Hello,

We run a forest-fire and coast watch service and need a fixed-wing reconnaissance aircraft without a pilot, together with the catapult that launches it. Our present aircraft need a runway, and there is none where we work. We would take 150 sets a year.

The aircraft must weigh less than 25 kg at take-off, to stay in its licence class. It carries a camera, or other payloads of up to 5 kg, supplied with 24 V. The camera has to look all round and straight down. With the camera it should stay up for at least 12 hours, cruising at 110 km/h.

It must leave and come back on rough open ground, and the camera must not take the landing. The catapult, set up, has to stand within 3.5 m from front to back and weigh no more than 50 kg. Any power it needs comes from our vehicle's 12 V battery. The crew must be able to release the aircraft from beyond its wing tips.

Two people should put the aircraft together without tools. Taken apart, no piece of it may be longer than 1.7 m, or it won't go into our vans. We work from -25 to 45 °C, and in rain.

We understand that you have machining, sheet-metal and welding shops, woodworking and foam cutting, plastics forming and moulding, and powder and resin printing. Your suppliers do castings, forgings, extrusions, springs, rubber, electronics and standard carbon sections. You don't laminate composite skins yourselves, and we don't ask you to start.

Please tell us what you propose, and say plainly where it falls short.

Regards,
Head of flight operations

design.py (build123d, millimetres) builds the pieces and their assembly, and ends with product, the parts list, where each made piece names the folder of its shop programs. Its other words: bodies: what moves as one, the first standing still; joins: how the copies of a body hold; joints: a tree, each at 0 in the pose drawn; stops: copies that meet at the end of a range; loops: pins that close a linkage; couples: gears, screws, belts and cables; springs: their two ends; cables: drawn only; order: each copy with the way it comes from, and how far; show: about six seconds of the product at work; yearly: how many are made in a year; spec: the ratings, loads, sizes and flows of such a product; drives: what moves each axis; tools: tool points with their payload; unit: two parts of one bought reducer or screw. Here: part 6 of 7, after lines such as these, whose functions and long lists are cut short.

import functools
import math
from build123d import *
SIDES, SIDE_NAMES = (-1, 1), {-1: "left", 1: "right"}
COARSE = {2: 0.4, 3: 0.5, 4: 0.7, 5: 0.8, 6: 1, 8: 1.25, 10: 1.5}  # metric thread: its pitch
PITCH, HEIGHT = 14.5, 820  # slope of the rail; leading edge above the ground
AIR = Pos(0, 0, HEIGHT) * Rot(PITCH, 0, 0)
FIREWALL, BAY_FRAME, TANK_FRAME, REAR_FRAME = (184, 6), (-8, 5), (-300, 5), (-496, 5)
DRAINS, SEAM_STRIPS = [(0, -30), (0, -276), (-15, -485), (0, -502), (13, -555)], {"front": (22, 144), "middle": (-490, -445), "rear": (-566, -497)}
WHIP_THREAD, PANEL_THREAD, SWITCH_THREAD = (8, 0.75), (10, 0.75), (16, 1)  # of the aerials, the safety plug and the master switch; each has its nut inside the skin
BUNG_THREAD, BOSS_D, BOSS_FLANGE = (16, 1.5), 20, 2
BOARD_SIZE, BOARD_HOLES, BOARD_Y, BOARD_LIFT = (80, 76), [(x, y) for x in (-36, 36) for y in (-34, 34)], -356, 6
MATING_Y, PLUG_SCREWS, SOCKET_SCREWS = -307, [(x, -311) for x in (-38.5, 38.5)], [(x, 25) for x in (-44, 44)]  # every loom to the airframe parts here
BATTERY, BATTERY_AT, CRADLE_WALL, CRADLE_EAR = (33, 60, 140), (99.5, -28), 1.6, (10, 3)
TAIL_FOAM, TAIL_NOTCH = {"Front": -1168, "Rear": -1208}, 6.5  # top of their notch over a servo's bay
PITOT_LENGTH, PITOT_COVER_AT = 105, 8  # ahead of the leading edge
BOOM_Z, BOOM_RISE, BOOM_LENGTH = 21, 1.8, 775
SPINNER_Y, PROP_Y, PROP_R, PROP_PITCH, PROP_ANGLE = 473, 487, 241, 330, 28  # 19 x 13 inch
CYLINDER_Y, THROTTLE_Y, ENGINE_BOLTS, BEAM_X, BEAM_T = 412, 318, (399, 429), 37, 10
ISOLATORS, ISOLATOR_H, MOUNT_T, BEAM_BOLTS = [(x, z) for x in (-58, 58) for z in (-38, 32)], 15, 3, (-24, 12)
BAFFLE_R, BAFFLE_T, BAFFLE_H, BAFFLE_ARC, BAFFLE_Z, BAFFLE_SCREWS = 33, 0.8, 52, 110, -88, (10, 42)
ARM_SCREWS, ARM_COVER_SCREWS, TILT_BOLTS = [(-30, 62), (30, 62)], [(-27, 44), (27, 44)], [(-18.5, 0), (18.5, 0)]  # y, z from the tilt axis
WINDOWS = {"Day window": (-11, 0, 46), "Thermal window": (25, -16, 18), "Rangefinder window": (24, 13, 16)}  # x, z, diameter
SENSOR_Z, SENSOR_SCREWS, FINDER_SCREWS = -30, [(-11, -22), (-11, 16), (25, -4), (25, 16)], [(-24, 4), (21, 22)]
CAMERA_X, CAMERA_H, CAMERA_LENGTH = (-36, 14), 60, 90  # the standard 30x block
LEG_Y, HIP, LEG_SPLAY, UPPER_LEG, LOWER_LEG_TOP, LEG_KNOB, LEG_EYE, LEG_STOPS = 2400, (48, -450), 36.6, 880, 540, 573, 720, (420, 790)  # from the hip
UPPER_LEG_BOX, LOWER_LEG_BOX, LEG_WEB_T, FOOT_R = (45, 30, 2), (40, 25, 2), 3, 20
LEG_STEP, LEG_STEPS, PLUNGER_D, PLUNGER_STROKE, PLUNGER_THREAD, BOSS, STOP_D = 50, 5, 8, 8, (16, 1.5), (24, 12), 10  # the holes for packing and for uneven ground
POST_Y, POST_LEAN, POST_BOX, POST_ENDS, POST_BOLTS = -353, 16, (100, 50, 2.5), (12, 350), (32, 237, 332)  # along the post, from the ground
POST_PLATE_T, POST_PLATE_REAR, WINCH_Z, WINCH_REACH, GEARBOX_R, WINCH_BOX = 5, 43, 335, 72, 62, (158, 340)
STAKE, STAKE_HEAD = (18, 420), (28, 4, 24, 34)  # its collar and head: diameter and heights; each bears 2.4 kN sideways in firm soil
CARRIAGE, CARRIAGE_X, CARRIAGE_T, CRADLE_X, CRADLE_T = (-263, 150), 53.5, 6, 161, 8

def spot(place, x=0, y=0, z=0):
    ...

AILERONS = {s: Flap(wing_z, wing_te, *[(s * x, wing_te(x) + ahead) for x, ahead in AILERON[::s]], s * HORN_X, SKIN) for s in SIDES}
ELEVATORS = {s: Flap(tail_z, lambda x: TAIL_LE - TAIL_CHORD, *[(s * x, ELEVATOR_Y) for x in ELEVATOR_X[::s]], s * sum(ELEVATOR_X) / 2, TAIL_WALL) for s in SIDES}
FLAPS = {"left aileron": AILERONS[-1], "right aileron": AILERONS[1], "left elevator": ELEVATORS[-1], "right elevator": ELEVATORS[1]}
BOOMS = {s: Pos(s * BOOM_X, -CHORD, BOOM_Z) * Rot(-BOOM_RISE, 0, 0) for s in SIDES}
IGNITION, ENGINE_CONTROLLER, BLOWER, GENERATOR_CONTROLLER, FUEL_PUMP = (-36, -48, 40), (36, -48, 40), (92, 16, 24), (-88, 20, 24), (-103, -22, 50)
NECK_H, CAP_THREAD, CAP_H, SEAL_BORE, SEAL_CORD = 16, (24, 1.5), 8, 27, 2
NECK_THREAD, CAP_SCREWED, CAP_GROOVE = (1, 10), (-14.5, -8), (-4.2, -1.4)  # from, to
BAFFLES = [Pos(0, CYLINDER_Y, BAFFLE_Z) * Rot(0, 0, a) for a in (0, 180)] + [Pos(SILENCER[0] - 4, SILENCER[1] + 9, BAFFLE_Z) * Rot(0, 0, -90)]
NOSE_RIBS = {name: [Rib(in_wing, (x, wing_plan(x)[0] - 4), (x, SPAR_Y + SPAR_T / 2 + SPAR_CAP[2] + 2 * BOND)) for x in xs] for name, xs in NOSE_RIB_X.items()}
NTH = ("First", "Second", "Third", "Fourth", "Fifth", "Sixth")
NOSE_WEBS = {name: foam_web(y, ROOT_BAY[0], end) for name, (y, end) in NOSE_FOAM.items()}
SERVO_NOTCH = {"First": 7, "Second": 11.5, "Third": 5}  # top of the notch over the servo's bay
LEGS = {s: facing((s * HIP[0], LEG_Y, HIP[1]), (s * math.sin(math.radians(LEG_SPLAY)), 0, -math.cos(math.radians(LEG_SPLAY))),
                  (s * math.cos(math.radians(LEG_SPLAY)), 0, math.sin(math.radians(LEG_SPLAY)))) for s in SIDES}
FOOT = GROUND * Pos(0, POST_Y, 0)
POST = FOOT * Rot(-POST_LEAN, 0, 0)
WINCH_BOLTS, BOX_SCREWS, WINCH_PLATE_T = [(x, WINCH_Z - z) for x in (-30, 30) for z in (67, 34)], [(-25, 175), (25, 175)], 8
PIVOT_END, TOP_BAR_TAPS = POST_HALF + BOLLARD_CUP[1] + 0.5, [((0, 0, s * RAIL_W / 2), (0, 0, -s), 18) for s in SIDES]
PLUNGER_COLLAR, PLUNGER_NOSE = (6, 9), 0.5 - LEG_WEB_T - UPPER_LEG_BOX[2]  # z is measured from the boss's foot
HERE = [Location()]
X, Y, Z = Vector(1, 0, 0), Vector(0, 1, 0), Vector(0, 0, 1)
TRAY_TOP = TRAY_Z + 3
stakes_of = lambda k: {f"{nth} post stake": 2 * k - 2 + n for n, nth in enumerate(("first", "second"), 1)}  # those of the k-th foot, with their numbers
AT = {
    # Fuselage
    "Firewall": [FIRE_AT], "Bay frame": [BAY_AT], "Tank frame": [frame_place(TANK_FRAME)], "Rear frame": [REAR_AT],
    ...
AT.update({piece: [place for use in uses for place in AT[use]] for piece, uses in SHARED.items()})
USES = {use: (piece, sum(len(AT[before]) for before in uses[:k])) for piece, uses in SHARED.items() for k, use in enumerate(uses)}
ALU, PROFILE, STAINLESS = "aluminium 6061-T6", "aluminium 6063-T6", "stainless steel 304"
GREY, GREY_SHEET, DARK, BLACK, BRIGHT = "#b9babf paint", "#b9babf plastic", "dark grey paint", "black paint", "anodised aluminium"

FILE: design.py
NYLON, CASE, CARBON, PLY, FOAM = "white plastic", "black plastic", "#1c1c1e plastic", "plywood", "#e4dcc0 foam"
SERVO = "servo 15 mm, brushless, steel gears 300:1, two ball bearings, magnetic encoder, sealed, 18 to 30 V, 1 A peak, 1.5 N m"
ENGINE = "single-cylinder four-stroke petrol engine 40 cm3, 2.6 kW at 8500 rpm, injected, with Hall sensor"
GENERATOR = "starter-generator, frameless outrunner, 24 V 300 W"
THROTTLE = "throttle body 16 mm with servo and position encoder, 7.4 V, 0.4 N m"
LEAD_SCREW = "lead screw Tr8 x 2 with turned ends and flanged nut"
LIFT_MOTOR = "planetary gear motor 25 mm with encoder, 24 V 15 W, 1250 rpm, 0.12 N m"
PAN_MOTOR, TILT_MOTOR = "frameless torque motor 62 x 11, 24 V, 0.3 N m", "frameless torque motor 44 x 8, 24 V, 0.12 N m"
TILT_ENCODER, SLIP_RING = "absolute magnetic ring encoder 44, 17 bit", "capsule slip ring 12.4 mm, 12 ways, 2 A"

WINCH_UNIT = "electric winch: motor 12 V 1000 W, planetary gearbox 153:1 with load brake, 160 N m at 25 rpm, slip clutch 190 N m"
PLUNGER = "index plunger 8 x 8, M16 x 1.5, with knob and a spring of 10 to 25 N"
GROUND_STAKE = "ground stake 18 x 420 with collar and head, aluminium 7075"
DRAWER_CONNECTOR = "floating rack-and-panel connector: 8 contacts of 20 A, 64 of 3 A, 2 coaxial"
PARACHUTE = "parachute for 23 kg, ripstop nylon, packed in its bag, with pilot chute 600 on a spring, 260 free and 40 N packed"


def made(material, finish, **more):
    return {"material": material, "finish": finish, **more}


def bought(name, grams=None, finish=None, threads=None, **more):
    return {"bought": name, **{key: value for key, value in (("grams", grams), ("finish", finish), ("threads", threads)) if value}, **more}


def thread(is_male, d, a, b, pitch=None):
    return {"male": is_male, "d": d, "pitch": pitch or COARSE[d], "from": list(a), "to": list(b)}


male = lambda d, z0, z1, pitch=None: [thread(True, d, (0, 0, z0), (0, 0, z1), pitch)]
female = lambda d, z0, z1, at=(0, 0), pitch=None: [thread(False, d, (*at, z0), (*at, z1), pitch)]
base_holes = lambda pitch: [t for s in SIDES for t in female(3, 0, 7, (s * pitch / 2, 0))]
bar_ends = lambda length: [t for s in SIDES for t in female(10, s * length / 2, s * (length / 2 - 20))]
TILT_THREADS = [t for p in TILT_BOLTS for t in female(2, 0, 4.5, p)]
baffle_threads = lambda places: [thread(False, 3, spot(p, BAFFLE_R, 0, z), spot(p, BAFFLE_R - 7, 0, z)) for p in places for z in BAFFLE_SCREWS]

PIECES = {
    # Fuselage
    "Lower shell": made("PET", GREY),
    "Upper shell": made("PET", GREY),
    "Firewall": made("plywood", PLY),
    "Bay frame": made("plywood", PLY),
    "Tank frame": made("plywood", PLY),
    "Rear frame": made("plywood", PLY),
    "Stub rib": made(ALU, BLACK),
    "Pin block": made("PA12", NYLON),
    "Fuselage sleeve": bought("carbon tube 27 x 25.1 x 360", 43, CARBON),
    "Left stud block": made("PA12", NYLON),
    "Right stud block": made("PA12", NYLON),
    "Left front seam strip": made("PA12", NYLON),
    "Right front seam strip": made("PA12", NYLON),
    "Left middle seam strip": made("PA12", NYLON),
    "Right middle seam strip": made("PA12", NYLON),
    "Left rear seam strip": made("PA12", NYLON),
    "Right rear seam strip": made("PA12", NYLON),
    "Bridle stud": bought("bridle stud M6 x 22 with hexagon socket, stainless", 11, "blackened steel", male(6, -6, -22)),
    "Top plate": made("PA12", "grey paint"),
    "Radome": made("PA12", GREY),
    "Air inlet": made("PA12", GREY),
    "Air outlet": made("PA12", GREY),
    "Link aerial": bought("data link patch aerial 2.3 GHz, SMA", 35, CASE),
    "Beacon aerial": bought("recovery beacon with stub aerial, 5 V, on a bulkhead base M10 x 0.75", 18, CASE, male(PANEL_THREAD[0], 0, -8, PANEL_THREAD[1])),
    "Beacon nut": bought("ISO4035 M10x0.75"),
    "Belly whip": bought("whip aerial 900 MHz, on a bulkhead base M8 x 0.75", 9, CASE, male(WHIP_THREAD[0], 0, -9, WHIP_THREAD[1])),
    "Whip nut": bought("ISO4035 M8x0.75"),
    "Safety plug": bought("safety plug in its panel socket M10 x 0.75, two circuits, 30 V 20 A", 14, CASE, male(PANEL_THREAD[0], 0.6, -10, PANEL_THREAD[1])),
    "Plug nut": bought("knurled ring nut M10 x 0.75, 13 x 2.5, nickel-plated brass", 1, "nickel", female(PANEL_THREAD[0], 0, 2.5, pitch=PANEL_THREAD[1])),
    "Master switch": bought("sealed two-pole master switch with charging socket, 30 V 20 A, M16 x 1", 26, CASE, male(SWITCH_THREAD[0], 0, -12, SWITCH_THREAD[1])),
    "Switch nut": bought("panel nut M16 x 1, 19 x 3, nickel-plated brass", 3, "nickel", female(SWITCH_THREAD[0], 0, 3, pitch=SWITCH_THREAD[1])),
    # Fuel
    "Tank": made("HDPE", "white plastic"),
    "Tank pad": made("foam", "black foam"),
    "Tank collar": made("plywood", PLY),
    "Filler neck": made("HDPE", "white plastic", threads=female(CAP_THREAD[0], *NECK_THREAD, pitch=CAP_THREAD[1])),
    "Filler well": made("PA12", NYLON),
    "Neck seal": made("rubber NBR", "black rubber"),
    "Cap seal": bought("ORING 23x2", material="rubber NBR"),
    "Filler cap": made(ALU, "#a81828 paint", threads=male(CAP_THREAD[0], *CAP_SCREWED[::-1], CAP_THREAD[1])),
    "Tank boss": bought("spin-weld tank boss, HDPE, M16 x 1.5", 2, NYLON, female(BUNG_THREAD[0], BOSS_FLANGE, -10, pitch=BUNG_THREAD[1]), material="HDPE"),
    "Fuel pickup": bought("screw-in tank bung M16 x 1.5 with bonded NBR seal, aluminium, barbed both ends for 3 mm hose", 9, "aluminium", male(BUNG_THREAD[0], 0, -9, BUNG_THREAD[1])),
    "Tank vent": bought("spin-weld tank vent with roll-over valve, HDPE", 3, NYLON, material="HDPE"),
    "Drain pipe": made("PA12", "dark grey plastic"),
    "Fuel pump": bought("fuel pump with filter and 3 bar regulator, 24 V 12 W", 110, CASE),
    "Pump screw": bought("ISO7380 M3x8"),
    "Blind nut": bought("blind nut M3, zinc plated", 0.8, "zinc steel", female(3, 0.8, -4.8)),
    # Recovery
    "Hatch frame": made("PA12", GREY),
    "Hatch": made("PA12", GREY),
    "Hatch pin": bought("ISO2338 3x40"),
    "Keeper pin": bought("ISO2338 4x14"),
    "Airbag shelf": made("PA12", NYLON),
    "Airbag": bought("landing airbag, coated nylon, a vented mattress of 650 x 350 x 260 with a batten in its neck, packed", 330, "orange fabric", material="fabric"),
    "Airbag screw": bought("ISO7380 M3x10"),
    "Airbag nut": bought("ISO10511 M3"),
    "Airbag blower": bought("airbag blower with flap valve, brushless 24 V 60 W", 95, CASE, base_holes(BLOWER[2])),
    "Unit screw": bought("ISO7380 M3x12"),
    "Latch servo": bought(SERVO, 34, CASE),
    "Latch servo arm": bought(SERVO, 6, "aluminium", female(3, 4, -3)),
    "Latch screw": bought("ISO4762 M2x12"),
    "Latch nut": bought("ISO4032 M2"),
    "Latch hook": made(STAINLESS, "stainless steel"),
    "Cone latch": made("aluminium 7075-T6", BRIGHT),
    "Hook pin": bought("ISO2338 2x5"),
    "Hook screw": bought("ISO7380 M3x8"),
    "Left cone half": made("PET", GREY),
    "Right cone half": made("PET", GREY),
    "Cone ring": made("PA12", NYLON),
    "Cone plug": made("PA12", NYLON),
    "Parachute": bought(PARACHUTE, 850, "orange fabric", material="fabric"),
    "Pilot chute": bought(PARACHUTE, 70, "orange fabric", material="fabric"),
    "Pack plate": made("PA12", NYLON),
    "Pack screw": bought("TAPPING 2.9x9.5"),
    "Bridle washer": bought("ISO7089 M6"),
    "Bridle nut": bought("ISO7040 M6"),
    # Electronics
    "Tray": made("plywood", PLY),
    "Drawer plug": bought(f"{DRAWER_CONNECTOR}; plug", 30, CASE, [t for p in PLUG_SCREWS for t in female(3, TRAY_TOP, TRAY_TOP + 7, p)]),
    "Plug screw": bought("ISO7380 M3x8"),
    "Drawer socket": bought(f"{DRAWER_CONNECTOR}; socket", 30, CASE, [thread(False, 3, (x, TANK_FRAME[0], z), (x, MATING_Y + 0.3, z)) for x, z in SOCKET_SCREWS]),
    "Socket screw": bought("ISO7380 M3x10"),
    "Bay door": made("plywood", PLY),
    "Door screw": bought("ISO7380 M3x10"),
    "Power board": made("FR4", "green"),
    "Board spacer": bought("spacer M3 x 6, male-female, brass", 1.3, "brass", male(3, 0, -8) + female(3, BOARD_LIFT, 1)),
    "Board nut": bought("ISO10511 M3"),
    "Board screw": bought("ISO7380 M3x6"),
    "Autopilot pad": made("foam", "black foam"),
    "Autopilot": bought("autopilot with inertial, magnetic and pressure sensors, 5 V 4 W", 85, "#c8501e plastic"),
    "Satellite receiver": bought("satellite navigation receiver with patch aerial, 5 V", 25, CASE),
    "Radio": bought("data and video radio with encoder, finned sink 1.3 K/W and fan, 24 V 20 W", 175, "aluminium"),
    "Generator controller": bought("starter-generator controller and charger with CAN, 24 V 300 W, 80 A in the phases to start", 130, "aluminium", base_holes(GENERATOR_CONTROLLER[2])),
    "Battery": bought("lithium battery 22.2 V 4 Ah with protection and thermistor", 560, "blue plastic"),
    "Battery cradle": made("PA12", NYLON),
    "Battery screw": bought("ISO7380 M3x8"),
    # Engine
    "Ignition unit": bought("ignition unit with Hall input, 7.4 V", 100, "aluminium", base_holes(IGNITION[2])),
    "Engine controller": bought("engine controller for injection, 24 V", 70, CASE, base_holes(ENGINE_CONTROLLER[2])),
    "Firewall screw": bought("ISO7380 M3x12"),
    "Phase grommet": bought("sleeve grommet 12 x 16 x 7, NBR", 1.2, "black rubber", material="rubber NBR"),
    "Firewall grommet": bought("sleeve grommet 5.5 x 9 x 7, NBR", 0.5, "black rubber", material="rubber NBR"),
    "Isolator": bought("rubber isolator 20 x 15, M5 both ends", 13, "black rubber", female(5, 0, 6.5) + female(5, ISOLATOR_H, ISOLATOR_H - 6.5)),
    "Isolator screw": bought("ISO7380 M5x12 with thread lock"),
    "Mount plate": made(ALU, BRIGHT),
    "Mount screw": bought("ISO7380 M5x8 with thread lock"),
    "Engine beam": made(ALU, BRIGHT),
    "Beam screw": bought("ISO4762 M5x12 with thread lock"),
    "Engine": bought(ENGINE, 960, "polished aluminium", [thread(False, 3, (0, THROTTLE_Y - 15, -38), (0, THROTTLE_Y - 10, -38))] + baffle_threads(BAFFLES[:2])),
    "Crankshaft": bought(ENGINE, 210, "steel", male(10, SPINNER_Y + 20, SPINNER_Y + 43) + male(8, 343, 355) + female(4, SPINNER_Y + 43, SPINNER_Y + 30)),
    "Engine screw": bought("ISO4762 M5x16 with thread lock"),
    "Generator stator": bought(GENERATOR, 150, "copper"),
    "Generator rotor": bought(GENERATOR, 110, "blackened steel"),
    "Rotor nut": bought("ISO7040 M8"),
    "Throttle body": bought(THROTTLE, 75, "aluminium"),
    "Throttle set screw": bought("ISO4026 M3x5"),
    "Throttle butterfly": bought(THROTTLE, 6, "brass"),
    "Air filter": bought("foam air filter with clip, 22 mm neck", 20, "black foam"),
    "Silencer": bought("silencer with header and clamp, for a 40 cm3 four-stroke", 145, "blackened steel", baffle_threads(BAFFLES[2:])),
    "Baffle": made("aluminium 5052-H32", "polished aluminium"),
    "Baffle screw": bought("ISO7380 M3x6"),
    "Spinner backplate": made(ALU, BLACK),
    "Propeller": bought("propeller 19 x 13, carbon, two blades", 115, CARBON),
    "Propeller washer": bought("ISO7089 M10"),
    "Propeller nut": bought("ISO7040 M10"),
    "Spinner": made("PA12", "black paint"),
    "Spinner screw": bought("ISO4762 M4x30 with thread lock"),
    "Cowl ring": made("PA12", NYLON),
    "Nose ring": made("PA12", NYLON),
    "Left cowl tab": made("PA12", NYLON),
    "Right cowl tab": made("PA12", NYLON),
    "Cowl top": made("PP", GREY_SHEET),
    "Left cowl cheek": made("PP", GREY_SHEET),
    "Right cowl cheek": made("PP", GREY_SHEET),
    "Cowl screw": bought("TAPPING 2.9x9.5"),
    # Lift
    "Lift bracket": made(ALU, BRIGHT),
    "Bracket screw": bought("ISO7380 M4x30"),
    "Bracket nut": bought("blind nut M4, zinc plated", 1.4, "zinc steel", female(4, 0.8, -4.8)),
    "Guide rod": bought("hardened and ground stainless shaft 10 h6 x 185", 113, "stainless steel"),
    "Rod set screw": bought("ISO4026 M3x5"),
    "Screw bearing outer": bought("BEARING 625"),
    "Screw bearing inner": bought("BEARING 625"),
    "Lead screw": bought(LEAD_SCREW, 58, "stainless steel"),
    "Lead nut": bought(LEAD_SCREW, 13, "brass"),
    "Lift motor": bought(LIFT_MOTOR, 105, "steel", [t for s in SIDES for t in female(3, 0, -8, (s * 8.5, 0))]),
    "Lift motor shaft": bought(LIFT_MOTOR, 3, "steel"),
    "Motor screw": bought("ISO7380 M3x16"),
    "Lift wheel": made("brass C360", "brass"),
    "Lift pinion": made("stainless steel 303", "stainless steel"),
    "Gear set screw": bought("ISO4026 M3x5"),
    "Lift carrier": made("aluminium 7075-T6", BRIGHT),
    "Guide bush": made("brass C360", "brass"),
    "Carrier screw": bought("ISO4762 M3x8"),
    "Limit switch": bought("Hall-effect proximity switch 8 mm, 5 V", 3, "blue plastic"),
    "Limit magnet": bought("MAGNET 6x3"),
    "Turret damper": bought("rubber bushing of a captive mount 20 x 8, 60 Shore A, 400 N", 3.5, "black rubber", material="rubber"),
    "Damper ring": bought("rubber ring of a captive mount 20 x 4, 60 Shore A, 400 N", 1.5, "black rubber", material="rubber"),
    "Damper sleeve": bought("aluminium spacer 8 x 4.2 x 16", 1.6, "aluminium"),
    "Damper washer": bought("penny washer 4.3 x 20 x 1, stainless", 2.4, "stainless steel"),
    "Damper screw": bought("ISO7380 M4x20 with nylon patch"),
    "Payload plug": bought("keyed latching plug and socket, 8 pins, 3 A", 6, CASE),
    # Turret
    "Turret plate": made(ALU, BRIGHT),
    "Cable bush": bought("cable bush 10 x 8, nylon", 0.2, CASE, material="PA6"),
    "Pan housing": made(ALU, BRIGHT),
    "Housing screw": bought("ISO7380 M3x8"),
    "Pan bearing outer": bought("BEARING 6804"),
    "Pan bearing inner": bought("BEARING 6804"),
    "Pan shaft": made("aluminium 7075-T6", BRIGHT),
    "Pan stator": bought(PAN_MOTOR, 115, "copper"),
    "Pan rotor": bought(PAN_MOTOR, 65, "steel"),
    "Pan encoder ring": bought("axial magnetic encoder ring 20 x 44, on a steel carrier", 12, "blackened steel"),
    "Pan nut": bought("bearing lock nut M20 x 1", 9, "steel", female(20, -10, -6, pitch=1)),
    "Pan encoder": bought("absolute magnetic encoder head, 17 bit", 3, "green"),
    "Slip ring": bought(SLIP_RING, 14, CASE),
    "Slip ring rotor": bought(SLIP_RING, 4, CASE),
    "Pan driver": bought("gimbal servo driver, 24 V 3 A", 25, "green"),
    "Driver pad": bought("adhesive thermal pad 15 x 20 x 1", 0.8, "grey rubber", material="silicone"),
    "Turret skirt": made("PA12", DARK),
    "Skirt screw": bought("TAPPING 2.9x9.5"),
    "Pan seal": bought("V-ring face seal 56, NBR", 3, "black rubber"),
    "Yoke deck": made("PA12", DARK),
    "Deck screw": bought("ISO4762 M3x8"),
    "Tilt driver": bought("gimbal servo driver with gyro, 24 V 3 A", 25, "green"),
    "Yoke arm": made(ALU, BRIGHT),
    "Arm screw": bought("TAPPING 2.9x13"),
    "Tilt bearing outer": bought("BEARING 6801"),
    "Tilt bearing inner": bought("BEARING 6801"),
    "Tilt stator": bought(TILT_MOTOR, 52, "copper", TILT_THREADS),
    "Tilt rotor": bought(TILT_MOTOR, 20, "steel"),
    "Tilt encoder": bought(TILT_ENCODER, 7, "green", TILT_THREADS),
    "Tilt encoder ring": bought(TILT_ENCODER, 8, "blackened steel"),
    "Tilt screw": bought("ISO4762 M2x10"),
    "Arm cover": made("PA12", DARK),
    "Arm cover screw": bought("ISO7380 M3x8"),
    "Trunnion": made("aluminium 7075-T6", BRIGHT),
    "Trunnion screw": bought("TAPPING 2.2x6.5"),
    "Ball shell": made("PA12", DARK),
    "Ball face": made("PA12", DARK),
    "Face screw": bought("TAPPING 2.2x9.5"),
    "Day window": bought("coated glass window 46 x 2", 8, "clear", material="glass"),
    "Thermal window": bought("germanium window 18 x 2", 3, "chrome", material="glass"),
    "Rangefinder window": bought("coated glass window 16 x 2", 1, "clear", material="glass"),
    "Sensor shelf": made(ALU, BRIGHT),
    "Day camera": bought("camera block 50 x 60 x 90, 30x zoom, with 24 V interface board, 4 W", 260, CASE,
                         [t for p in SENSOR_SCREWS[:2] for t in female(3, SENSOR_Z, SENSOR_Z + 6, p)] + [thread(False, 2, (CAMERA_X[1], *p), (CAMERA_X[1] - 4, *p)) for p in FINDER_SCREWS]),
    "Thermal camera": bought("thermal camera core 640 x 512 with lens, 1.5 W", 90, CASE, [t for p in SENSOR_SCREWS[2:] for t in female(3, SENSOR_Z, SENSOR_Z + 6, p)]),
    "Rangefinder": bought("eye-safe laser rangefinder module, 2 W", 60, CASE),
    "Camera screw": bought("ISO7380 M3x6"),
    "Rangefinder screw": bought("ISO4762 M2x6"),
    # Wings
    "Left lower wing skin": made("PC", GREY),
    "Right lower wing skin": made("PC", GREY),
    "Left upper wing skin": made("PC", GREY),
    "Right upper wing skin": made("PC", GREY),
    "Spar": made("plywood", PLY),
    "Spar cap": bought("pultruded carbon strip 10 x 3 x 900", 42, CARBON),
    "Rear web": made("plywood", PLY),
    "Hinge lug": made("phenolic laminate", "grey plastic"),
    "Root rib": made("plywood", PLY),
    "Sleeve doubler": made("plywood", PLY),
    "Bay rib": made("plywood", PLY),
    "Middle rib": made("plywood", PLY),
    "Inner nose rib": made("plywood", PLY),
    "Second nose rib": made("plywood", PLY),
    "Third nose rib": made("plywood", PLY),
    "Fourth nose rib": made("plywood", PLY),
    "Outer nose rib": made("plywood", PLY),
    "Inner boom rib": made("plywood", PLY),
    "Outer boom rib": made("plywood", PLY),
    "Inner hinge rib": made("plywood", PLY),
    "Servo rib": made("plywood", PLY),
    "Outer rib": made("plywood", PLY),
    "Outer hinge rib": made("plywood", PLY),
    "Sleeve saddle": made("PA12", NYLON),
    "First root web": made("foam", FOAM),
    "Second root web": made("foam", FOAM),
    "Third root web": made("foam", FOAM),
    "Fourth root web": made("foam", FOAM),
    "Fifth root web": made("foam", FOAM),
    "Sixth root web": made("foam", FOAM),
    "Left first wing web": made("foam", FOAM),
    "Right first wing web": made("foam", FOAM),
    "Left second wing web": made("foam", FOAM),
    "Right second wing web": made("foam", FOAM),
    "Left third wing web": made("foam", FOAM),
    "Right third wing web": made("foam", FOAM),
    "Fourth wing web": made("foam", FOAM),
    "Fifth wing web": made("foam", FOAM),
    "Sixth wing web": made("foam", FOAM),
    "Front nose web": made("foam", FOAM),
    "Rear nose web": made("foam", FOAM),
    "Wing sleeve": bought("carbon torque tube 27 x 25.1 x 242, wound at 45 degrees", 29, CARBON),
    "Wing joiner": bought("carbon tube 25 x 21 x 843", 190, CARBON),
    "Module pin": made("aluminium 7075-T6", BRIGHT),
    "Module plug": bought("keyed blind-mate plug, 12 pins, 7 A", 5, CASE),
    "Module socket": bought("keyed blind-mate socket, 12 pins, 7 A", 5, CASE),
    "Lock screw": bought("knurled thumb screw M4 x 20, stainless, with nylon patch", 6, "blackened steel", male(4, 0, -20)),
    "Left wing tip": made("PA12", GREY),
    "Right wing tip": made("PA12", GREY),
    "Left boom fairing": made("PA12", GREY),
    "Right boom fairing": made("PA12", GREY),
    "Pitot holder": made("PA12", NYLON),
    "Pitot tube": bought("pitot-static tube 6 mm with airspeed sensor, CAN, 24 V", 22, "stainless steel"),
    "Pitot cover": bought("padded pitot cover with streamer", 20, "#c81e3c rubber", material="silicone"),
    "Wing whip": bought("whip aerial 433 MHz, on a bulkhead base M8 x 0.75", 13, CASE, male(WHIP_THREAD[0], 0, -9, WHIP_THREAD[1])),
    "Wing modem": bought("433 MHz link modem with CAN and SMA lead, 24 V 1 W", 12, CASE),
    # Ailerons and elevators
    "Left lower aileron skin": made("PC", GREY),
    "Right lower aileron skin": made("PC", GREY),
    "Left upper aileron skin": made("PC", GREY),
    "Right upper aileron skin": made("PC", GREY),
    "Inner aileron rib": made("phenolic laminate", "grey plastic"),
    "Thrust aileron rib": made("phenolic laminate", "grey plastic"),
    "Middle aileron rib": made("phenolic laminate", "grey plastic"),
    "Outer aileron rib": made("phenolic laminate", "grey plastic"),
    "Aileron horn": made("phenolic laminate", "grey plastic"),
    "Aileron hinge rod": bought("pultruded carbon rod 3 x 640", 7, CARBON),
    "Lower elevator skin": made("PC", GREY),
    "Upper elevator skin": made("PC", GREY),
    "Elevator rib": made("phenolic laminate", "grey plastic"),
    "Elevator horn": made("phenolic laminate", "grey plastic"),
    "Elevator hinge rod": bought("pultruded carbon rod 3 x 599", 7, CARBON),
    "Horn plate": made("PC", "grey paint"),
    "Left servo frame": made("PA12", NYLON),
    "Right servo frame": made("PA12", NYLON),
    "Tail servo frame": made("PA12", NYLON),
    "Left servo cover": made("PA12", GREY),
    "Right servo cover": made("PA12", GREY),
    "Tail servo cover": made("PA12", GREY),
    "Cover screw": bought("TAPPING 2.2x6.5"),
    "Servo": bought(SERVO, 34, CASE),
    "Servo arm": bought(SERVO, 6, "aluminium"),
    "Servo screw": bought("TAPPING 2.2x6.5"),
    "Pushrod": bought("pushrod M3 with two steel clevises", 7, "stainless steel"),
    "Clevis pin": bought("ISO2338 2x8"),
    # Booms and tail
    "Boom tube": bought("tapered oval carbon tube 46 x 30 to 30 x 20, 774 long, wall 0.8, 100 GPa", 97, "#2a2c2e plastic"),
    "Boom ferrule": made("aluminium 7075-T6", BRIGHT),
    "Front boom former": made("PA12", NYLON),
    "Rear boom former": made("PA12", NYLON),
    "Boom spigot": bought("carbon tube 16 x 14 x 120", 9, CARBON),
    "Left shoulder": made("PA12", GREY),
    "Right shoulder": made("PA12", GREY),
    "Fin": made("PA12", GREY),
    "Lower stabiliser skin": made("PC", GREY),
    "Upper stabiliser skin": made("PC", GREY),
    "Tail spar": made("plywood", PLY),
    "Tail web": made("plywood", PLY),
    "Tail end rib": made("plywood", PLY),
    "Tail middle rib": made("plywood", PLY),
    "Front stabiliser web": made("foam", FOAM),
    "Rear stabiliser web": made("foam", FOAM),
    # Catapult
    "Rear rail": made(ALU, BRIGHT),
    "Front rail": made(ALU, BRIGHT),
    "Rail splice": made(PROFILE, BLACK),
    "Splice dowel": bought("ISO2338 8x12"),
    "Rail grip": made(PROFILE, BLACK),
    "Rail bolt": bought("ISO4762 M6x20"),
    "M6 lock nut": bought("ISO7040 M6"),
    "Grip screw": bought("ISO7380 M6x16"),
    "Fishplate": made("aluminium 7075-T6", BRIGHT),
    "Fish bolt": bought("ISO4762 M8x25", finish="zinc steel"),
    "M8 lock nut": bought("ISO7040 M8"),
    "Head plate": made(ALU, BLACK),
    "Plate bolt": bought("ISO7380 M8x30"),
    "Buffer": bought("rubber buffer 16 x 20 with stud M5 x 10", 8, "black rubber", male(5, 0, -10)),
    "Spool arm": made(ALU, BLACK),
    "Frame screw": bought("ISO4762 M8x20 with thread lock"),
    "Spool drum": made(PROFILE, BLACK),
    "Spool flange": made(ALU, BLACK),
    "Spool axle": made("aluminium 7075-T6", BRIGHT),
    "Spool bearing outer": bought("BEARING 6005"),
    "Spool bearing inner": bought("BEARING 6005"),
    "Spool shim": bought("support ring DIN 988, 25 x 35 x 2", 7.3, "steel"),
    "Spool washer": bought("large washer ISO 7093, 10.5 x 30 x 2.5", 12, "zinc steel"),
    "Spool bolt": bought("ISO4762 M10x20 with thread lock"),
    "Roller sleeve": made("stainless steel 303", "stainless steel"),
    "Roller half": made("acetal (POM)", "black plastic"),
    "Guide bolt": bought("ISO4762 M10x120"),
    "M10 lock nut": bought("ISO7040 M10"),
    "Axle washer": bought("ISO7089 M10"),
    "Leg head": made(ALU, BLACK),
    "Head bolt": bought("ISO4762 M10x70"),
    "Hinge fitting": made(PROFILE, BLACK),
    "Hip bolt": bought("ISO4762 M10x55"),
    "Leg pin": bought("ball lock pin 8 x 42, stainless", 45, "stainless steel"),
    "Upper leg": made(PROFILE, BLACK),
    "Leg web": made(ALU, BLACK, threads=female(PLUNGER_THREAD[0], LEG_WEB_T, 0, (0, LEG_KNOB), PLUNGER_THREAD[1])),
    "Plunger boss": made(ALU, BLACK, threads=female(PLUNGER_THREAD[0], BOSS[1], 0, pitch=PLUNGER_THREAD[1])),
    "Hip spacer": made(PROFILE, BRIGHT),
    "Fitting bolt": bought("ISO4762 M8x55"),
    "Leg plunger": bought(PLUNGER, 32, "blackened steel", male(PLUNGER_THREAD[0], BOSS[1], PLUNGER_NOSE, PLUNGER_THREAD[1])),
    "Leg knob": bought(PLUNGER, 28, CASE),
    "Wire lug": made(ALU, BLACK),
    "Stop sleeve": made(STAINLESS, "stainless steel"),
    "Stop washer": bought("penny washer 6.4 x 25 x 1.5, stainless", 5.5, "stainless steel"),
    "Stop bolt": bought("ISO7380 M6x45", finish="zinc steel"),
    "Nut washer": bought("ISO7089 M6"),
    "Lower leg": made(PROFILE, BLACK),
    "Leg foot": bought("domed tube foot 40 x 25, nylon", 40, CASE),
    "Stake lug": made(PROFILE, BLACK),
    "Leg spacer": made(PROFILE, BRIGHT),
    "Lug bolt": bought("ISO4762 M6x40"),
    "Leg stake": bought(GROUND_STAKE, finish="aluminium", material="aluminium 7075-T6"),
    "Post stake": bought(GROUND_STAKE, finish="aluminium", material="aluminium 7075-T6"),
    "Rear post": made(PROFILE, BLACK),
    "Post spacer": made(PROFILE, BRIGHT),
    "Post plate": made("aluminium 7075-T6", BLACK),
    "Post foot": made(PROFILE, BLACK),
    "Foot bolt": bought("ISO4762 M10x140"),
    "Web spacer": made(ALU, BLACK),
    "Flange bolt": bought("ISO4762 M10x100"),
    "Tail bolt": bought("ISO4762 M10x130"),
    "Heavy washer": bought("heavy washer 10.5 x 34 x 5, steel", 32, "blackened steel"),
    "Catch": made("stainless steel 420", "stainless steel"),
    "Catch drum": made("acetal (POM)", "black plastic"),
    "Catch pivot": bought("hardened shaft 16 h6 x 135, tapped M10 at both ends", 190, "steel", bar_ends(2 * PIVOT_END)),
    "Side roller": made(ALU, "grey paint"),
    "Pivot washer": bought("ISO7089 M10", finish="blackened steel"),
    "Pivot screw": bought("ISO4762 M10x20 with thread lock", finish="blackened steel"),
    "Top bar": made(ALU, BRIGHT),
    "Catch spring": made(STAINLESS, "stainless steel"),
    "Spring bolt": bought("ISO4762 M6x120"),
    "Safety pin": bought("ball lock pin 10 x 112, stainless", 105, "blackened steel"),
    "Lanyard handle": bought("T-handle 90 for 3 mm cord, nylon", 30, "#a81828 plastic"),
    "Winch": bought(WINCH_UNIT, 6200, "black paint", [thread(False, 10, (x, -WINCH_REACH, z - WINCH_Z), (x, 16 - WINCH_REACH, z - WINCH_Z)) for x, z in WINCH_BOLTS]),
    "Winch drum": bought(WINCH_UNIT, 900, "black paint"),
    "Winch dial": bought(WINCH_UNIT, 35, "#a81828 plastic"),
    "Winch flag": bought(WINCH_UNIT, 15, "#a81828 fabric"),
    "Winch plate": made(ALU, BRIGHT),
    "Winch bolt": bought("ISO4762 M10x25 with thread lock"),
    "Winch box": bought("winch control box 12 V: contactor 150 A, breaker 100 A, load cut-out, stop button, sockets for battery and 6 m remote; with a separate battery lead of 5 m, 2 x 25 mm2, with clamps and 125 A fuse", 550, "#3a3835 paint", [t for p in BOX_SCREWS for t in female(6, 0, 14, p)]),
    "Winch remote": bought("winch remote: in, out and stop buttons, on a lead of 6 m", 150, CASE),
    "Box screw": bought("ISO4762 M6x12"),
    # Carriage
    "Carriage plate": made(ALU, BLACK),
    "Track roller": bought("flanged track roller 26, needle bearing, M10 stud", 70, "steel", male(10, 5, 19)),
    "Cord peg": made(ALU, BRIGHT),
    "Carriage screw": bought("ISO4762 M10x20 with thread lock"),
    "Middle spacer": made(ALU, BLACK),
    "Cradle spacer": made(ALU, BLACK),
    "Cross bar": made("aluminium 7075-T6", BRIGHT),
    "Bar screw": bought("ISO4762 M10x30 with thread lock"),
    "Catch bar": bought("hardened shaft 16 h6 x 107, tapped M10 at both ends", 146, "steel", bar_ends(2 * CARRIAGE_X)),
    "Catch roller": bought("support roller RSTO12, 16 x 32 x 11.8, needle bearing", 49, "steel"),
    "Cradle arm": made(ALU, BLACK),
    "Cradle pin": made("stainless steel 303", "stainless steel"),
}
for name, piece in PIECES.items():
    if "bought" not in piece:
        piece["folder"] = name.lower().replace(" ", "_")


# ======================================================================== Order of assembly

def each(name, *numbers):
    """The copies of a piece, or of one use of a shared piece: all, or those numbered."""
    piece, before = USES.get(name, (name, 0))
    return [f"{piece}-{before + k}" for k in numbers or range(1, len(AT.get(name, HERE)) + 1)]


def share(name, k, parts=2):
    """The k-th share, from 0, of a piece's copies."""
    size = len(AT[name]) // parts
    return each(name)[k * size:(k + 1) * size]


def place_of(copy):
    name, number = copy.rsplit("-", 1)
    return AT.get(name, HERE)[int(number) - 1]


point = lambda p: [round(v, 3) for v in spot(AIR, *p)]
heading = lambda v: [round(c, 5) for c in spot(Rot(PITCH, 0, 0), *v)]
axis_of = lambda place, v=Z: spot(place, *v) - place.position
listed = lambda what: what if isinstance(what, list) else [what] if what[0] == "@" or what[-1].isdigit() else each(what)


def put(what, way=None, travel=300, **more):
    """One step; what comes from that way."""
    return [{"put": listed(what), **({"from": heading(way), "travel": travel} if way else {}), **more}]


def lead(what, *moves):
    """One step along several straight moves, from the place outward."""
    return [{"put": listed(what), "path": [heading(m) for m in moves]}]


def fit(what, travel=40, way=1):
    """Copies that each go in along their own z."""
    ways = {}
    for copy in listed(what):
        ways.setdefault(tuple(round(way * c, 5) + 0 for c in axis_of(place_of(copy))), []).append(copy)
    return [step for v, some in ways.items() for step in put(some, Vector(v), travel)]


GROUPS = {}


def group(name, *runs):
    """What is built aside; it is then put as @name."""
    GROUPS[name] = [step for run in runs for step in run]
    return [{"group": name, "steps": GROUPS[name]}]


def members(name):
    return [c for step in GROUPS[name] for item in step.get("put", []) for c in (members(item[1:]) if item[0] == "@" else [item])]


def bearing(name, k, way):
    return put([f"{name} outer-{k}", f"{name} inner-{k}"], way, 40)


def flap_steps(n, flap, lower, upper, ribs, horn, cover):
    """An aileron or elevator and its servo, the n-th of four."""
    name, up = list(FLAPS)[n], axis_of(flap.own)
    return (group(name, put(lower), put(ribs + [horn], up, 60), put(upper, up, 60), fit(f"Horn plate-{n + 1}"))
            + group(f"{name} servo", put(cover), lead([f"Servo-{n + 1}", f"Servo arm-{n + 1}"], axis_of(flap.bay) * 60), fit(share("Servo screw", n, 4))))


def linkage_steps(n, flap):
    down = -axis_of(flap.bay)
    return put(f"@{list(FLAPS)[n]} servo", down, 60) + fit(share("Cover screw", n, 4)) + put(f"Pushrod-{n + 1}", down, 40) + fit(share("Clevis pin", n, 4), 20)


nose_ribs = lambda k: [copy for name in NOSE_RIBS for copy in share(f"{name} nose rib", k - 1)]
foam_webs = lambda k, word: ([f"{word} {nth.lower()} wing web-1" for nth in SERVO_NOTCH]
                             + [copy for names, kind in ((NTH, "root"), (NTH[3:], "wing"), (NOSE_WEBS, "nose")) for name in names for copy in share(f"{name} {kind} web", k - 1)])
TAIL_FOAM_WEBS = [copy for name in TAIL_FOAM for copy in each(f"{name} stabiliser web")]


def wing_steps(side):
    k, word, flap, out = (side + 3) // 2, "Left" if side < 0 else "Right", AILERONS[side], X * side
    one, low = lambda name: f"{name}-{k}", word.lower()
    return (flap_steps(k - 1, flap, f"{word} lower aileron skin-1", f"{word} upper aileron skin-1", [one(f"{n} aileron rib") for n in ("Inner", "Thrust", "Middle", "Outer")], one("Aileron horn"), f"{word} servo cover-1")
            + group(f"{low} root", put(one("Root rib")), fit(share("Module pin", k - 1, 4), 50, -1), fit(one("Module plug")))
            + group(f"{low} fairing", put(f"{word} boom fairing-1"), fit(f"Module socket-{k + 2}", 120, -1))
            + group(f"{low} spar", put(one("Spar")), put(share("Spar cap", k - 1), Y, 40), fit(one("Wing modem")))
            + group(f"{low} wing", put(f"{word} lower wing skin-1"), fit(one("Wing whip")), fit(one("Whip nut")), put(f"@{low} spar", Z), put(f"@{low} root", Z),
                    put([one(n) for n in ("Sleeve doubler", "Bay rib", "Inner boom rib", "Outer boom rib", "Middle rib", "Inner hinge rib", "Servo rib", "Outer rib", "Outer hinge rib")] + nose_ribs(k), Z),
                    put([one("Rear web")] + share("Sleeve saddle", k - 1), Z),
                    put(one("Wing sleeve"), -out), put([f"{word} servo frame-1"] + each("Pitot holder") * (side < 0), Z), put(foam_webs(k, word), Z),
                    put(f"{word} upper wing skin-1", Z), put(f"@{low} fairing", Z),
                    put(share("Hinge lug", k - 1), -axis_of(flap.hinge, Y), 120), put(f"@{low} aileron", -axis_of(flap.hinge, Y), 120), put(one("Aileron hinge rod"), flap.axis * side, 700), put(f"{word} wing tip-1", out),
                    linkage_steps(k - 1, flap), fit("Pitot tube", 80) * (side < 0)))


def boom_steps(side):
    k, word, ahead = (side + 3) // 2, "Left" if side < 0 else "Right", axis_of(BOOMS[side], Y)
    return (group(f"{word.lower()} fin", put(f"{word} shoulder-1"), fit(f"Module socket-{k + 4}", 40, -1), put(f"Fin-{k}", -Z))
            + group(f"{word.lower()} boom", put(f"Boom tube-{k}"), put(f"Rear boom former-{k}", ahead, BOOM_LENGTH + 10), put(f"Front boom former-{k}", ahead), put(f"Boom ferrule-{k}", ahead),
                    put(f"Module plug-{k + 2}", ahead), put(f"Boom spigot-{k}", -ahead), put(f"@{word.lower()} fin", -ahead)))


def latch_steps(k):
    return put([f"Latch servo-{k}", f"Latch servo arm-{k}"], -Y, 60) + fit(share("Latch screw", k - 1)) + fit(share("Latch nut", k - 1), 10)


def hook_steps(k, hook):
    return fit(hook) + fit(f"Hook pin-{k}") + fit(f"Hook screw-{k}")


TURRET_STEPS = (
    group("sensors", put("Sensor shelf"), put(["Day camera-1", "Thermal camera-1"], Z), fit("Camera screw"), put("Rangefinder", X), fit("Rangefinder screw"))
    + group("face", put("Ball face"), fit([f"{name}-1" for name in WINDOWS]))
    + group("left arm", put("Yoke arm-1"), bearing("Tilt bearing", 1, X), fit("Tilt stator"), fit(share("Tilt screw", 0)))
    + group("right arm", put("Yoke arm-2"), bearing("Tilt bearing", 2, -X), fit("Tilt encoder"), fit(share("Tilt screw", 1)))
    + group("ball", put("Ball shell"), fit("Trunnion"), fit("Trunnion screw"), put("@sensors", Y), put("@face", Y), fit("Face screw"),
            put("@left arm", -X), put("@right arm", X), fit("Tilt rotor"), fit("Tilt encoder ring"))
    + group("lid", put("Turret plate"), fit("Cable bush"), fit("Driver pad"), fit(["Pan encoder-1", "Pan driver-1", "Payload plug-1"]), put(["Slip ring-1", "Slip ring rotor-1"], Z))
    + group("deck", put("Yoke deck"), fit(["Tilt driver-1", "Pan seal-1"]))
    + group("turret", put("Pan housing"), bearing("Pan bearing", 1, Z), bearing("Pan bearing", 2, Z), fit("Pan stator"), put("Pan shaft", -Z), fit("Pan rotor"), fit("Pan encoder ring"), fit("Pan nut"),
            put("@lid", Z), fit("Housing screw"), put("Turret skirt", -Z), fit("Skirt screw"), put("@deck", -Z), fit("Deck screw"), put("@ball", -Z), fit("Arm screw"),
            put("Arm cover-1", -X), put("Arm cover-2", X), fit("Arm cover screw")))

LIFT_STEPS = (
    group("carrier", put("Lift carrier"), fit("Guide bush", 60), put(["Lead nut-1", "Lead screw-1"], Z), fit("Carrier screw"), fit("Limit magnet"),
          fit("Turret damper", 40, -1), fit("Damper sleeve"), fit("Damper ring"))
    + group("lift head", put("Lift bracket-1"), bearing("Screw bearing", 1, -Z), put(["Lift motor-1", "Lift motor shaft-1"], -Z), fit("Motor screw"))
    + group("battery", put("Battery cradle"), fit("Battery", BATTERY[2] + 10, -1))
    + group("bay frame", put("Bay frame"), fit("Bracket nut"), fit("Pump nut"), fit("Battery nut"), fit("Limit switch"), fit("Fuel pump"), fit("Pump screw"), fit(each("Tank pad", 1, 2)))
    + group("lift", put("Lift bracket-2"), bearing("Screw bearing", 2, Z), fit("Guide rod"), put("@carrier", Z), put("@lift head", Z), fit("Rod set screw"),
            fit("Lift wheel"), fit("Lift pinion"), fit("Gear set screw", 12), put("@bay frame", -Y), fit("Bracket screw"), put("@battery", Y), fit("Battery screw")))

FUSELAGE_STEPS = (
    group("firewall", put("Firewall"), fit("Phase grommet"), fit("Firewall grommet"), fit(["Ignition unit-1", "Engine controller-1"]), fit("Firewall screw"), fit(["Airbag blower-1", "Generator controller-1"]), fit("Unit screw"),
          latch_steps(1), hook_steps(1, "Latch hook"), fit("Isolator"), fit("Isolator screw"))
    + group("tank frame", put("Tank frame"), fit(each("Tank pad", 3, 4)), put("Drawer socket", -Y, 40), fit("Socket screw"))
    + group("rear frame", put("Rear frame"), fit("Door nut"))
    + group("tank", put("Tank"), fit("Filler neck"), fit("Tank boss"), fit("Tank vent"))
    + group("cap", put("Filler cap"), put("Cap seal", -Z, 20))
    + [step for k, word in ((1, "Left"), (2, "Right")) for step in
       group(f"{word.lower()} stub", put(f"Stub rib-{k}"), put(f"Pin block-{k}", X * (3 - 2 * k)), fit(f"Module socket-{k}", 40, -1))]
    + group("airbag", put("Airbag shelf"), put("Airbag", Z), fit("Airbag screw"), fit("Airbag nut"))
    + group("well", put("Filler well"), put("Neck seal", -Z))
    + group("roof", put("Upper shell"), put("Hatch frame", -Z), put("@airbag", -Z), put("@well", -Z), put("Top plate", Z), fit("Safety plug"), fit("Plug nut", 12))
    + group("door", put("Bay door"), latch_steps(2), hook_steps(2, "Cone latch"), fit("Pack plate"), fit("Pack screw"))
    + group("cone", put("Left cone half"), put("Cone plug", X), put("Right cone half", X), put(["Parachute-1", "Pilot chute-1"], Y))
    + group("silencer", put("Silencer"), put("Baffle-3", -Y), fit(share("Baffle screw", 2, 3)))
    + group("radome", put("Radome"), fit("Link aerial"))
    + group("drawer", put("Tray"), put("@door", -Y), put("Drawer plug", Z), fit("Plug screw"), fit("Board spacer"), fit("Board nut"), fit("Power board"), fit("Board screw"),
            fit(["Autopilot pad-1", "Radio-1"], 60), fit("Autopilot"), fit("Satellite receiver"),
            put("Cone ring", X, 160))  # hooked on the shut latch
    + group("engine", put(["Engine-1", "Crankshaft-1"]), lead("Generator stator", Y * -42, Z * 100), lead("Generator rotor", Y * -40, Z * 100), lead("Rotor nut", Y * -14, Z * 100),
            put(["Throttle body-1", "Throttle butterfly-1"], Z), fit("Throttle set screw", 12), fit("Air filter"))
    + group("power unit", put("Mount plate"), put("Engine beam", Y), fit("Beam screw"), put("@engine", Y), fit("Engine screw"),
            put("Baffle-1", X), put("Baffle-2", -X), fit(each("Baffle screw")[:4]))
    + group("cowl top", put("Cowl top"), put("Nose ring", -Z), put("Left cowl tab", X, 40), put("Right cowl tab", -X, 40), fit(each("Cowl screw")[10:]))
    + group("fuselage", put("Lower shell"), fit(["Beacon aerial-1", "Belly whip-1", "Master switch-1"]), fit(["Beacon nut-1", "Whip nut-3", "Switch nut-1"]),
            lead("Left stud block", X * 15, Z * 300), lead("Right stud block", X * -15, Z * 300),
            fit("Bridle stud"), fit("Bridle washer"), fit("Bridle nut"), put("@firewall", Z), put("@lift", Z),
            lead("@tank", (0, -11.5, 4), Z * 300), lead("@tank frame", (0, -1.2, 1), Z * 300), put("@rear frame", Z), fit("Drain pipe"), put("@left stub", Z), put("@right stub", Z),
            put("Tank collar", Z), put("Fuselage sleeve", X, 400), lead("Fuel pickup", Y * 105, Z * -300), put("@turret", -Z), fit("Damper washer"), fit("Damper screw"),
            [step for s, word in zip(SIDES, ("Left", "Right")) for step in lead([f"{word} {which} seam strip-1" for which in SEAM_STRIPS], X * -4 * s, Z * 300)], put("@roof", Z),
            put("@radome", -Z), put(["Air inlet-1", "Air outlet-1"], -Z), put("@drawer", -Y, 320), fit("Door screw"), put("@cap", Z, 40),
            put("Hatch", Z, 60), fit("Hatch pin", 60), fit("Keeper pin", 60),
            put("@cone", -Y, 120),  # bonded to its ring in place, so that it lies flush; from then on the pack goes in and out through the ring
            put("Cowl ring", Y), put("@power unit", Y), fit("Mount screw"), put("@silencer", -X), put("@cowl top", Y, 400), put("Left cowl cheek", -X), put("Right cowl cheek", X), fit(each("Cowl screw")[:10]),
            fit("Spinner backplate", 80), put("Propeller", Y), fit("Propeller washer"), fit("Propeller nut"), fit("Spinner", 80), fit("Spinner screw", 100)))

TAIL_STEPS = (
    [step for k, flap in enumerate(ELEVATORS.values(), 1) for step in
     flap_steps(k + 1, flap, f"Lower elevator skin-{k}", f"Upper elevator skin-{k}", share("Elevator rib", k - 1), f"Elevator horn-{k}", f"Tail servo cover-{k}")
     + group(f"stabiliser end {k}", put(f"Tail end rib-{k}"), fit(share("Module pin", k + 1, 4), 50, -1), fit(f"Module plug-{k + 4}"))]
    + boom_steps(-1) + boom_steps(1)
    + group("tail", put("Lower stabiliser skin"), put("Tail spar", Z), put("@stabiliser end 1", Z), put("@stabiliser end 2", Z), put("Tail middle rib", Z), put("Tail web", Z), put("Tail servo frame", Z),
            put(TAIL_FOAM_WEBS, Z), put("Upper stabiliser skin", Z), put("@left elevator", -Y), put("@right elevator", -Y), put("Elevator hinge rod", X, 650), linkage_steps(2, ELEVATORS[-1]), linkage_steps(3, ELEVATORS[1]),
            put("@left boom", -X), put("@right boom", X), fit(each("Lock screw", 5, 6))))

AIRCRAFT_STEPS = TURRET_STEPS + LIFT_STEPS + FUSELAGE_STEPS + wing_steps(-1) + wing_steps(1) + TAIL_STEPS + group(
    "aircraft", put("@fuselage"), put("Wing joiner", X, 700), put("@left wing", -X), put("@right wing", X), put("@tail", -axis_of(BOOMS[1], Y), 120), fit(each("Lock screw", 1, 2, 3, 4)), fit("Pitot cover", PITOT_LENGTH + 10))

CARRIAGE_STEPS = (
    [step for k, word in enumerate(("left", "right")) for step in
     group(f"{word} carriage side", put(f"Carriage plate-{k + 1}"), fit(share("Track roller", k), 40, -1), fit(share("Roller nut", k)), fit(f"Cord peg-{k + 1}", 60), fit(f"Carriage screw-{2 * k + 1}"))
     + group(f"{word} cradle", put(f"Cradle arm-{k + 1}"), fit(share("Cradle pin", k)), fit(share("Pin nut", k)))]
    + group("carriage", put("@left carriage side"), put("Catch bar", X), fit("Carriage screw-2"), put("Catch drum-3", X), put("Catch roller", X), put("Catch drum-4", X),
            put("Cross bar", X, 400), put("Middle spacer", X), put("@right carriage side", X), fit("Carriage screw-4"), fit("Cradle spacer", 150), put("@left cradle", -X), put("@right cradle", X),
            fit("Bar washer"), fit("Bar screw")))


def leg_steps(side):
    k, word, down, out = (side + 3) // 2, SIDE_NAMES[side], axis_of(LEGS[side]), axis_of(LEGS[side], X)
    mine = lambda *names: [copy for name in names for copy in share(name, k - 1)]
    return (group(f"{word} weldment", put(mine("Upper leg")), put(mine("Leg web"), out, 40), fit(mine("Plunger boss")), put(mine("Wire lug"), -out, 40))
            + group(f"{word} lower leg", put(mine("Lower leg")), put(mine("Leg spacer"), down, 90), fit(mine("Leg foot")), put(mine("Stake lug"), -Y), fit(mine("Lug bolt"), 60), fit(mine("Lug nut")))
            + group(f"{word} leg", put(f"@{word} weldment"), put(mine("Hip spacer"), -down, 60), put(mine("Hinge fitting"), -down, 80), fit(mine("Fitting bolt"), 70), fit(mine("Fitting nut")),
                    put(f"@{word} lower leg", down, UPPER_LEG - LOWER_LEG_TOP + 20), fit(mine("Leg plunger", "Leg knob")), fit(mine("Stop sleeve")),
                    fit(mine("Stop washer")), fit(mine("Stop bolt"), 60), fit(mine("Nut washer")), fit(mine("Stop nut"))))


def under_track(name, rise=18):
    """What stands on the lower flange comes in sideways."""
    return [step for k, side in enumerate(SIDES) for step in lead(each(name)[k::2], Z * rise, X * 80 * side)]


CATAPULT_STEPS = (
    leg_steps(-1) + leg_steps(1)
    + group("spool", put("Spool drum"), fit("Spool flange", 40, -1), bearing("Spool bearing", 1, -X), put("Spool axle", X, 200), bearing("Spool bearing", 2, X), fit("Spool shim"))
    + group("head", put("Head plate"), fit("Buffer"), put("Spool arm-1", -X), fit(share("Arm bolt", 0)), put("@spool", X), put("Spool arm-2", X), fit(share("Arm bolt", 1)), fit("Spool washer"), fit("Spool bolt"))
    + group("splice", put("Rail splice"), fit("Splice dowel"))
    + group("post", put("Rear post"), put(each("Winch plate") + each("Post spacer"), axis_of(POST), POST_ENDS[1]),
            put(["Winch-1", "Winch drum-1", "Winch dial-1", "Winch flag-1"], axis_of(POST, Y)), fit("Winch bolt", 90), fit("Winch box"), fit("Box screw", 90))
    + group("catch", put("Catch"), fit(each("Catch drum", 1, 2), 60))
    + put("Rear rail") + put("@splice", -Z) + put("Front rail", Z) + fit("Rail bolt", 60) + under_track("Rail nut") + put("Rail grip", -Z) + under_track("Grip screw", 20) + fit("Grip nut", 60)
    + put("Fishplate-1", -X) + put("Fishplate-2", X) + fit("Fish bolt", 80) + fit("Fish nut", 80)
    + put("Web spacer-1", -X, 80) + put("Web spacer-2", X, 80) + fit("Flange bolt", 120) + fit("Flange nut")
    + put("Post plate-1", -X) + put("@post", axis_of(POST, Y) - Z * 0.6, 300) + put("Post plate-2", X) + fit("Post washer") + fit("Tail bolt", 150) + fit("Tail nut")
    + put("Post foot-1", -X) + put("Post foot-2", X) + fit("Foot bolt", 160) + fit("Foot nut")
    + put("@carriage", Y, 2900) + fit("Roller sleeve", 100) + fit("Roller half", 100) + fit("Axle washer") + fit("Guide bolt", 200) + fit("Guide nut")
    + put("@head", -Z) + under_track("Plate bolt", 34) + fit("Plate nut", 18) + put("Leg head", -Z) + fit("Head bolt", 130) + under_track("Head nut")
    + put("@left leg", axis_of(LEGS[-1])) + put("@right leg", axis_of(LEGS[1])) + fit("Hip bolt", 80) + fit("Hip nut") + fit("Leg pin", 55)
    + lead("@catch", Y * 3, Z * 300) + put("Catch pivot", X, 160) + fit("Side roller") + fit("Pivot washer") + fit("Pivot screw") + put("Top bar", Z) + fit("Top screw")
    + fit("Spring bolt", 150) + fit("Spring nut") + put("Catch spring", X, 20) + fit("Safety pin", 140)
    + fit(each("Leg stake") + each("Post stake"), STAKE[1] + 10) + put(["Lanyard handle-1", "Winch remote-1"], axis_of(FOOT), 50))

ORDER = AIRCRAFT_STEPS + CARRIAGE_STEPS + CATAPULT_STEPS + lead("@aircraft", Y * 40, Z * 700)


# ======================================================================== Bodies, joins and joints

ones = lambda *names: [copy for name in names for copy in listed(name)]
ON_BALL = ones("Ball shell", "Trunnion", "Trunnion screw", "Face screw", "Tilt rotor", "Tilt encoder ring", "Tilt bearing inner") + members("sensors") + members("face")
ON_YOKE = [c for c in members("ball") if c not in ON_BALL] + members("deck") + ones(
    "Pan shaft", "Pan bearing inner", "Pan rotor", "Pan encoder ring", "Pan nut", "Slip ring rotor", "Deck screw", "Arm screw", "Arm cover", "Arm cover screw")
MOVING = {
    "propeller": ones("Crankshaft", "Generator rotor", "Rotor nut", "Spinner backplate", "Propeller", "Propeller washer", "Propeller nut", "Spinner", "Spinner screw"),
    "butterfly": ones("Throttle butterfly"),
    **{name: members(name) for name in FLAPS},
    **{f"{name} arm": [f"Servo arm-{n}"] for n, name in enumerate(FLAPS, 1)},
    **{f"{name} rod": [f"Pushrod-{n + 1}"] + share("Clevis pin", n, 4) for n, name in enumerate(FLAPS)},
    "carrier": [c for c in members("turret") + members("carrier") if c not in ON_BALL + ON_YOKE + ["Lead screw-1"]] + ones("Damper washer", "Damper screw"),
    "lead screw": ones("Lead screw", "Screw bearing inner", "Lift wheel", "Gear set screw-1"),
    "lift pinion": ones("Lift motor shaft", "Lift pinion", "Gear set screw-2"),
    "yoke": ON_YOKE, "ball": ON_BALL,
    **{name: each(hook) + [f"{piece}-{k}" for piece in ("Latch servo arm", "Hook pin", "Hook screw")] for k, name, hook in ((1, "hatch hook", "Latch hook"), (2, "cone hook", "Cone latch"))},
    "hatch": ones("Hatch", "Keeper pin"), "cone": ones("Cone ring", "Cone plug", "Left cone half", "Right cone half"), "parachute": ones("Parachute", "Pilot chute"), "pitot cover": ones("Pitot cover"),
}


def leg_bodies(side):
    k, word = (side + 3) // 2, SIDE_NAMES[side]
    lower, knob = members(f"{word} lower leg"), [f"Leg knob-{k}"]
    return {f"{word} leg": [c for c in members(f"{word} leg") if c not in lower + knob] + each("Hip bolt", k) + each("Hip nut", k), f"{word} lower leg": lower, f"{word} leg knob": knob, f"{word} leg pin": [f"Leg pin-{k}"],
            f"{word} leg stake": each("Leg stake", k), **{f"{word} {name}": each("Post stake", n) for name, n in stakes_of(k).items()}}


BODIES = {"catapult": ones("Rear rail"), "catch": ones("Catch"), "winch drum": ones("Winch drum"), "carriage": members("carriage"), "safety pin": ones("Safety pin"),
          "spool": ones("Spool drum", "Spool flange", "Spool bearing outer"), **leg_bodies(-1), **leg_bodies(1),
          "airframe": [c for c in members("aircraft") if not any(c in some for some in MOVING.values())], **MOVING}


def joined(how, to, *others):
    return [[copy, to, how] for copy in ones(*others)]


def paired(how, name, other):
    return [[a, b, how] for a, b in zip(listed(name), listed(other))]


def wing_joins(side):
    k, word = (side + 3) // 2, "Left" if side < 0 else "Right"
    boom_ribs = [f"Inner boom rib-{k}", f"Outer boom rib-{k}"]
    inside = [f"{n}-{k}" for n in ("Spar", "Rear web", "Root rib", "Bay rib", "Middle rib", "Inner hinge rib", "Servo rib", "Outer rib", "Outer hinge rib")]
    inside += boom_ribs + nose_ribs(k) + foam_webs(k, word) + [f"{word} wing tip-1", f"{word} boom fairing-1"]
    ribs = [f"{n}-{k}" for n in ("Inner aileron rib", "Thrust aileron rib", "Middle aileron rib", "Outer aileron rib", "Aileron horn")]
    flaps = [(f"{word} upper aileron skin-1", f"{word} lower aileron skin-1", ribs, k),
             (f"Upper elevator skin-{k}", f"Lower elevator skin-{k}", share("Elevator rib", k - 1) + [f"Elevator horn-{k}"], k + 2)]
    return (joined("glue", f"{word} lower wing skin-1", inside, f"{word} upper wing skin-1", f"{word} servo frame-1") + joined("glue", f"{word} upper wing skin-1", inside)
            + joined("glue", f"Root rib-{k}", f"Spar-{k}", f"Wing sleeve-{k}", f"Module plug-{k}", share("Module pin", k - 1, 4)) + joined("glue", f"Stub rib-{k}", f"Pin block-{k}", f"Module socket-{k}", "Fuselage sleeve")
            + [j for to in (f"Wing sleeve-{k}", f"Spar-{k}", f"{word} boom fairing-1") for j in joined("glue", to, boom_ribs)]
            + joined("glue", f"Sleeve doubler-{k}", f"Root rib-{k}") + [j for to in (f"Spar-{k}", f"Wing sleeve-{k}") for j in joined("glue", to, share("Sleeve saddle", k - 1), f"Sleeve doubler-{k}", f"Bay rib-{k}")]
            + joined("glue", f"Spar-{k}", share("Spar cap", k - 1), f"Wing modem-{k}") + joined("glue", f"Rear web-{k}", share("Hinge lug", k - 1))
            + joined("glue", f"Aileron hinge rod-{k}", f"Inner hinge rib-{k}", f"Outer hinge rib-{k}") + joined("glue", f"{word} boom fairing-1", f"Module socket-{k + 2}")
            + [j for upper, lower, ribs, n in flaps for j in joined("glue", upper, lower, ribs, f"Horn plate-{n}") + joined("glue", lower, ribs)]
            + joined("glue", f"Boom ferrule-{k}", f"Front boom former-{k}", f"Module plug-{k + 2}") + joined("glue", f"Boom tube-{k}", f"Front boom former-{k}", f"Rear boom former-{k}", f"{word} shoulder-1")
            + joined("glue", f"Boom spigot-{k}", f"Rear boom former-{k}", f"{word} shoulder-1")
            + joined("glue", f"{word} shoulder-1", f"Fin-{k}", f"Module socket-{k + 4}")
            + joined("glue", f"Tail end rib-{k}", "Tail spar", f"Module plug-{k + 4}", share("Module pin", k + 1, 4))
            + [j for which in SEAM_STRIPS for j in joined("glue", f"{word} {which} seam strip-1", "Lower shell", "Upper shell")]
            + joined("glue", f"{word} cone half-1", "Cone ring", "Cone plug"))


FRAMES = ones("Firewall", "Bay frame", "Tank frame", "Rear frame", "Stub rib")
TAIL_RIBS = ones("Tail spar", "Tail web", "Tail end rib", "Tail middle rib", TAIL_FOAM_WEBS)
JOINS = (
    joined("glue", "Lower shell-1", FRAMES, "Upper shell", "Left stud block", "Right stud block", "Radome", "Air inlet", "Air outlet", "Drain pipe")
    + joined("glue", "Upper shell-1", FRAMES, "Hatch frame", "Airbag shelf", "Filler well", "Top plate") + joined("glue", "Firewall-1", "Cowl ring", "Phase grommet", "Firewall grommet", "Left stud block", "Right stud block")
    + joined("glue", "Radome-1", "Link aerial") + joined("glue", "Filler well-1", "Neck seal") + joined("glue", "Left cone half-1", "Right cone half")
    + joined("glue", "Bay frame-1", each("Tank pad", 1, 2), "Limit switch", "Bracket nut", "Pump nut", "Battery nut") + joined("glue", "Tank frame-1", each("Tank pad", 3, 4)) + joined("glue", "Rear frame-1", "Door nut")
    + joined("weld", "Tank-1", "Filler neck", "Tank boss", "Tank vent") + joined("glue", "Fuselage sleeve-1", "Tank collar") + joined("glue", "Lift carrier-1", "Limit magnet")
    + joined("glue", "Hatch frame-1", "Hatch pin") + joined("glue", "Hatch-1", "Keeper pin") + paired("press", "Hook pin", ones("Latch hook", "Cone latch"))
    + joined("glue", "Tray-1", "Bay door", "Autopilot pad", "Radio") + joined("glue", "Autopilot-1", "Autopilot pad", "Satellite receiver")
    + joined("glue", "Engine-1", "Generator stator") + joined("clamp", "Engine-1", "Silencer") + joined("clamp", "Throttle body-1", "Air filter")
    + paired("press", "Screw bearing outer", "Lift bracket") + joined("press", "Lead screw-1", "Screw bearing inner")
    + joined("glue", "Pan housing-1", "Pan bearing outer", "Pan stator") + joined("press", "Pan shaft-1", "Pan bearing inner") + joined("glue", "Pan shaft-1", "Pan rotor", "Slip ring rotor")
    + joined("glue", "Turret plate-1", "Pan encoder", "Driver pad", "Slip ring", "Cable bush", "Payload plug") + joined("glue", "Pan driver-1", "Driver pad")
    + joined("glue", "Yoke deck-1", "Tilt driver", "Pan seal")
    + paired("press", "Tilt bearing outer", "Yoke arm") + paired("glue", "Tilt bearing inner", "Trunnion") + paired("glue", ones("Tilt rotor", "Tilt encoder ring"), "Trunnion")
    + joined("glue", "Ball face-1", *WINDOWS)
    + wing_joins(-1) + wing_joins(1) + joined("glue", "Pitot holder-1", "Left lower wing skin", "Left upper wing skin", "Pitot tube")
    + joined("glue", "Lower stabiliser skin-1", TAIL_RIBS, "Upper stabiliser skin", "Tail servo frame") + joined("glue", "Upper stabiliser skin-1", TAIL_RIBS)
    + [j for n in range(4) for j in joined("press", f"Pushrod-{n + 1}", share("Clevis pin", n, 4))] + paired("press", "Leg foot", "Lower leg")
    # The leg's web, boss and lug are TIG-welded
    + [j for k in (1, 2) for j in joined("weld", f"Upper leg-{k}", f"Leg web-{k}", f"Wire lug-{k}") + joined("weld", f"Leg web-{k}", f"Plunger boss-{k}")
       + joined("glue", f"Upper leg-{k}", share("Hip spacer", k - 1)) + joined("glue", f"Lower leg-{k}", share("Leg spacer", k - 1))]
    + joined("glue", "Spool drum-1", "Spool flange") + paired("press", "Spool bearing outer", "Spool flange") + joined("press", "Rail splice-1", "Splice dowel") + joined("glue", "Rear post-1", "Post spacer"))


def joint(name, kind, base, moves, at, axis, limits=None, **more):
    return {"name": name, "type": kind, "on": base, "moves": moves, "at": point(at), "axis": heading(axis), **({"range": list(limits)} if limits else {}), **more}
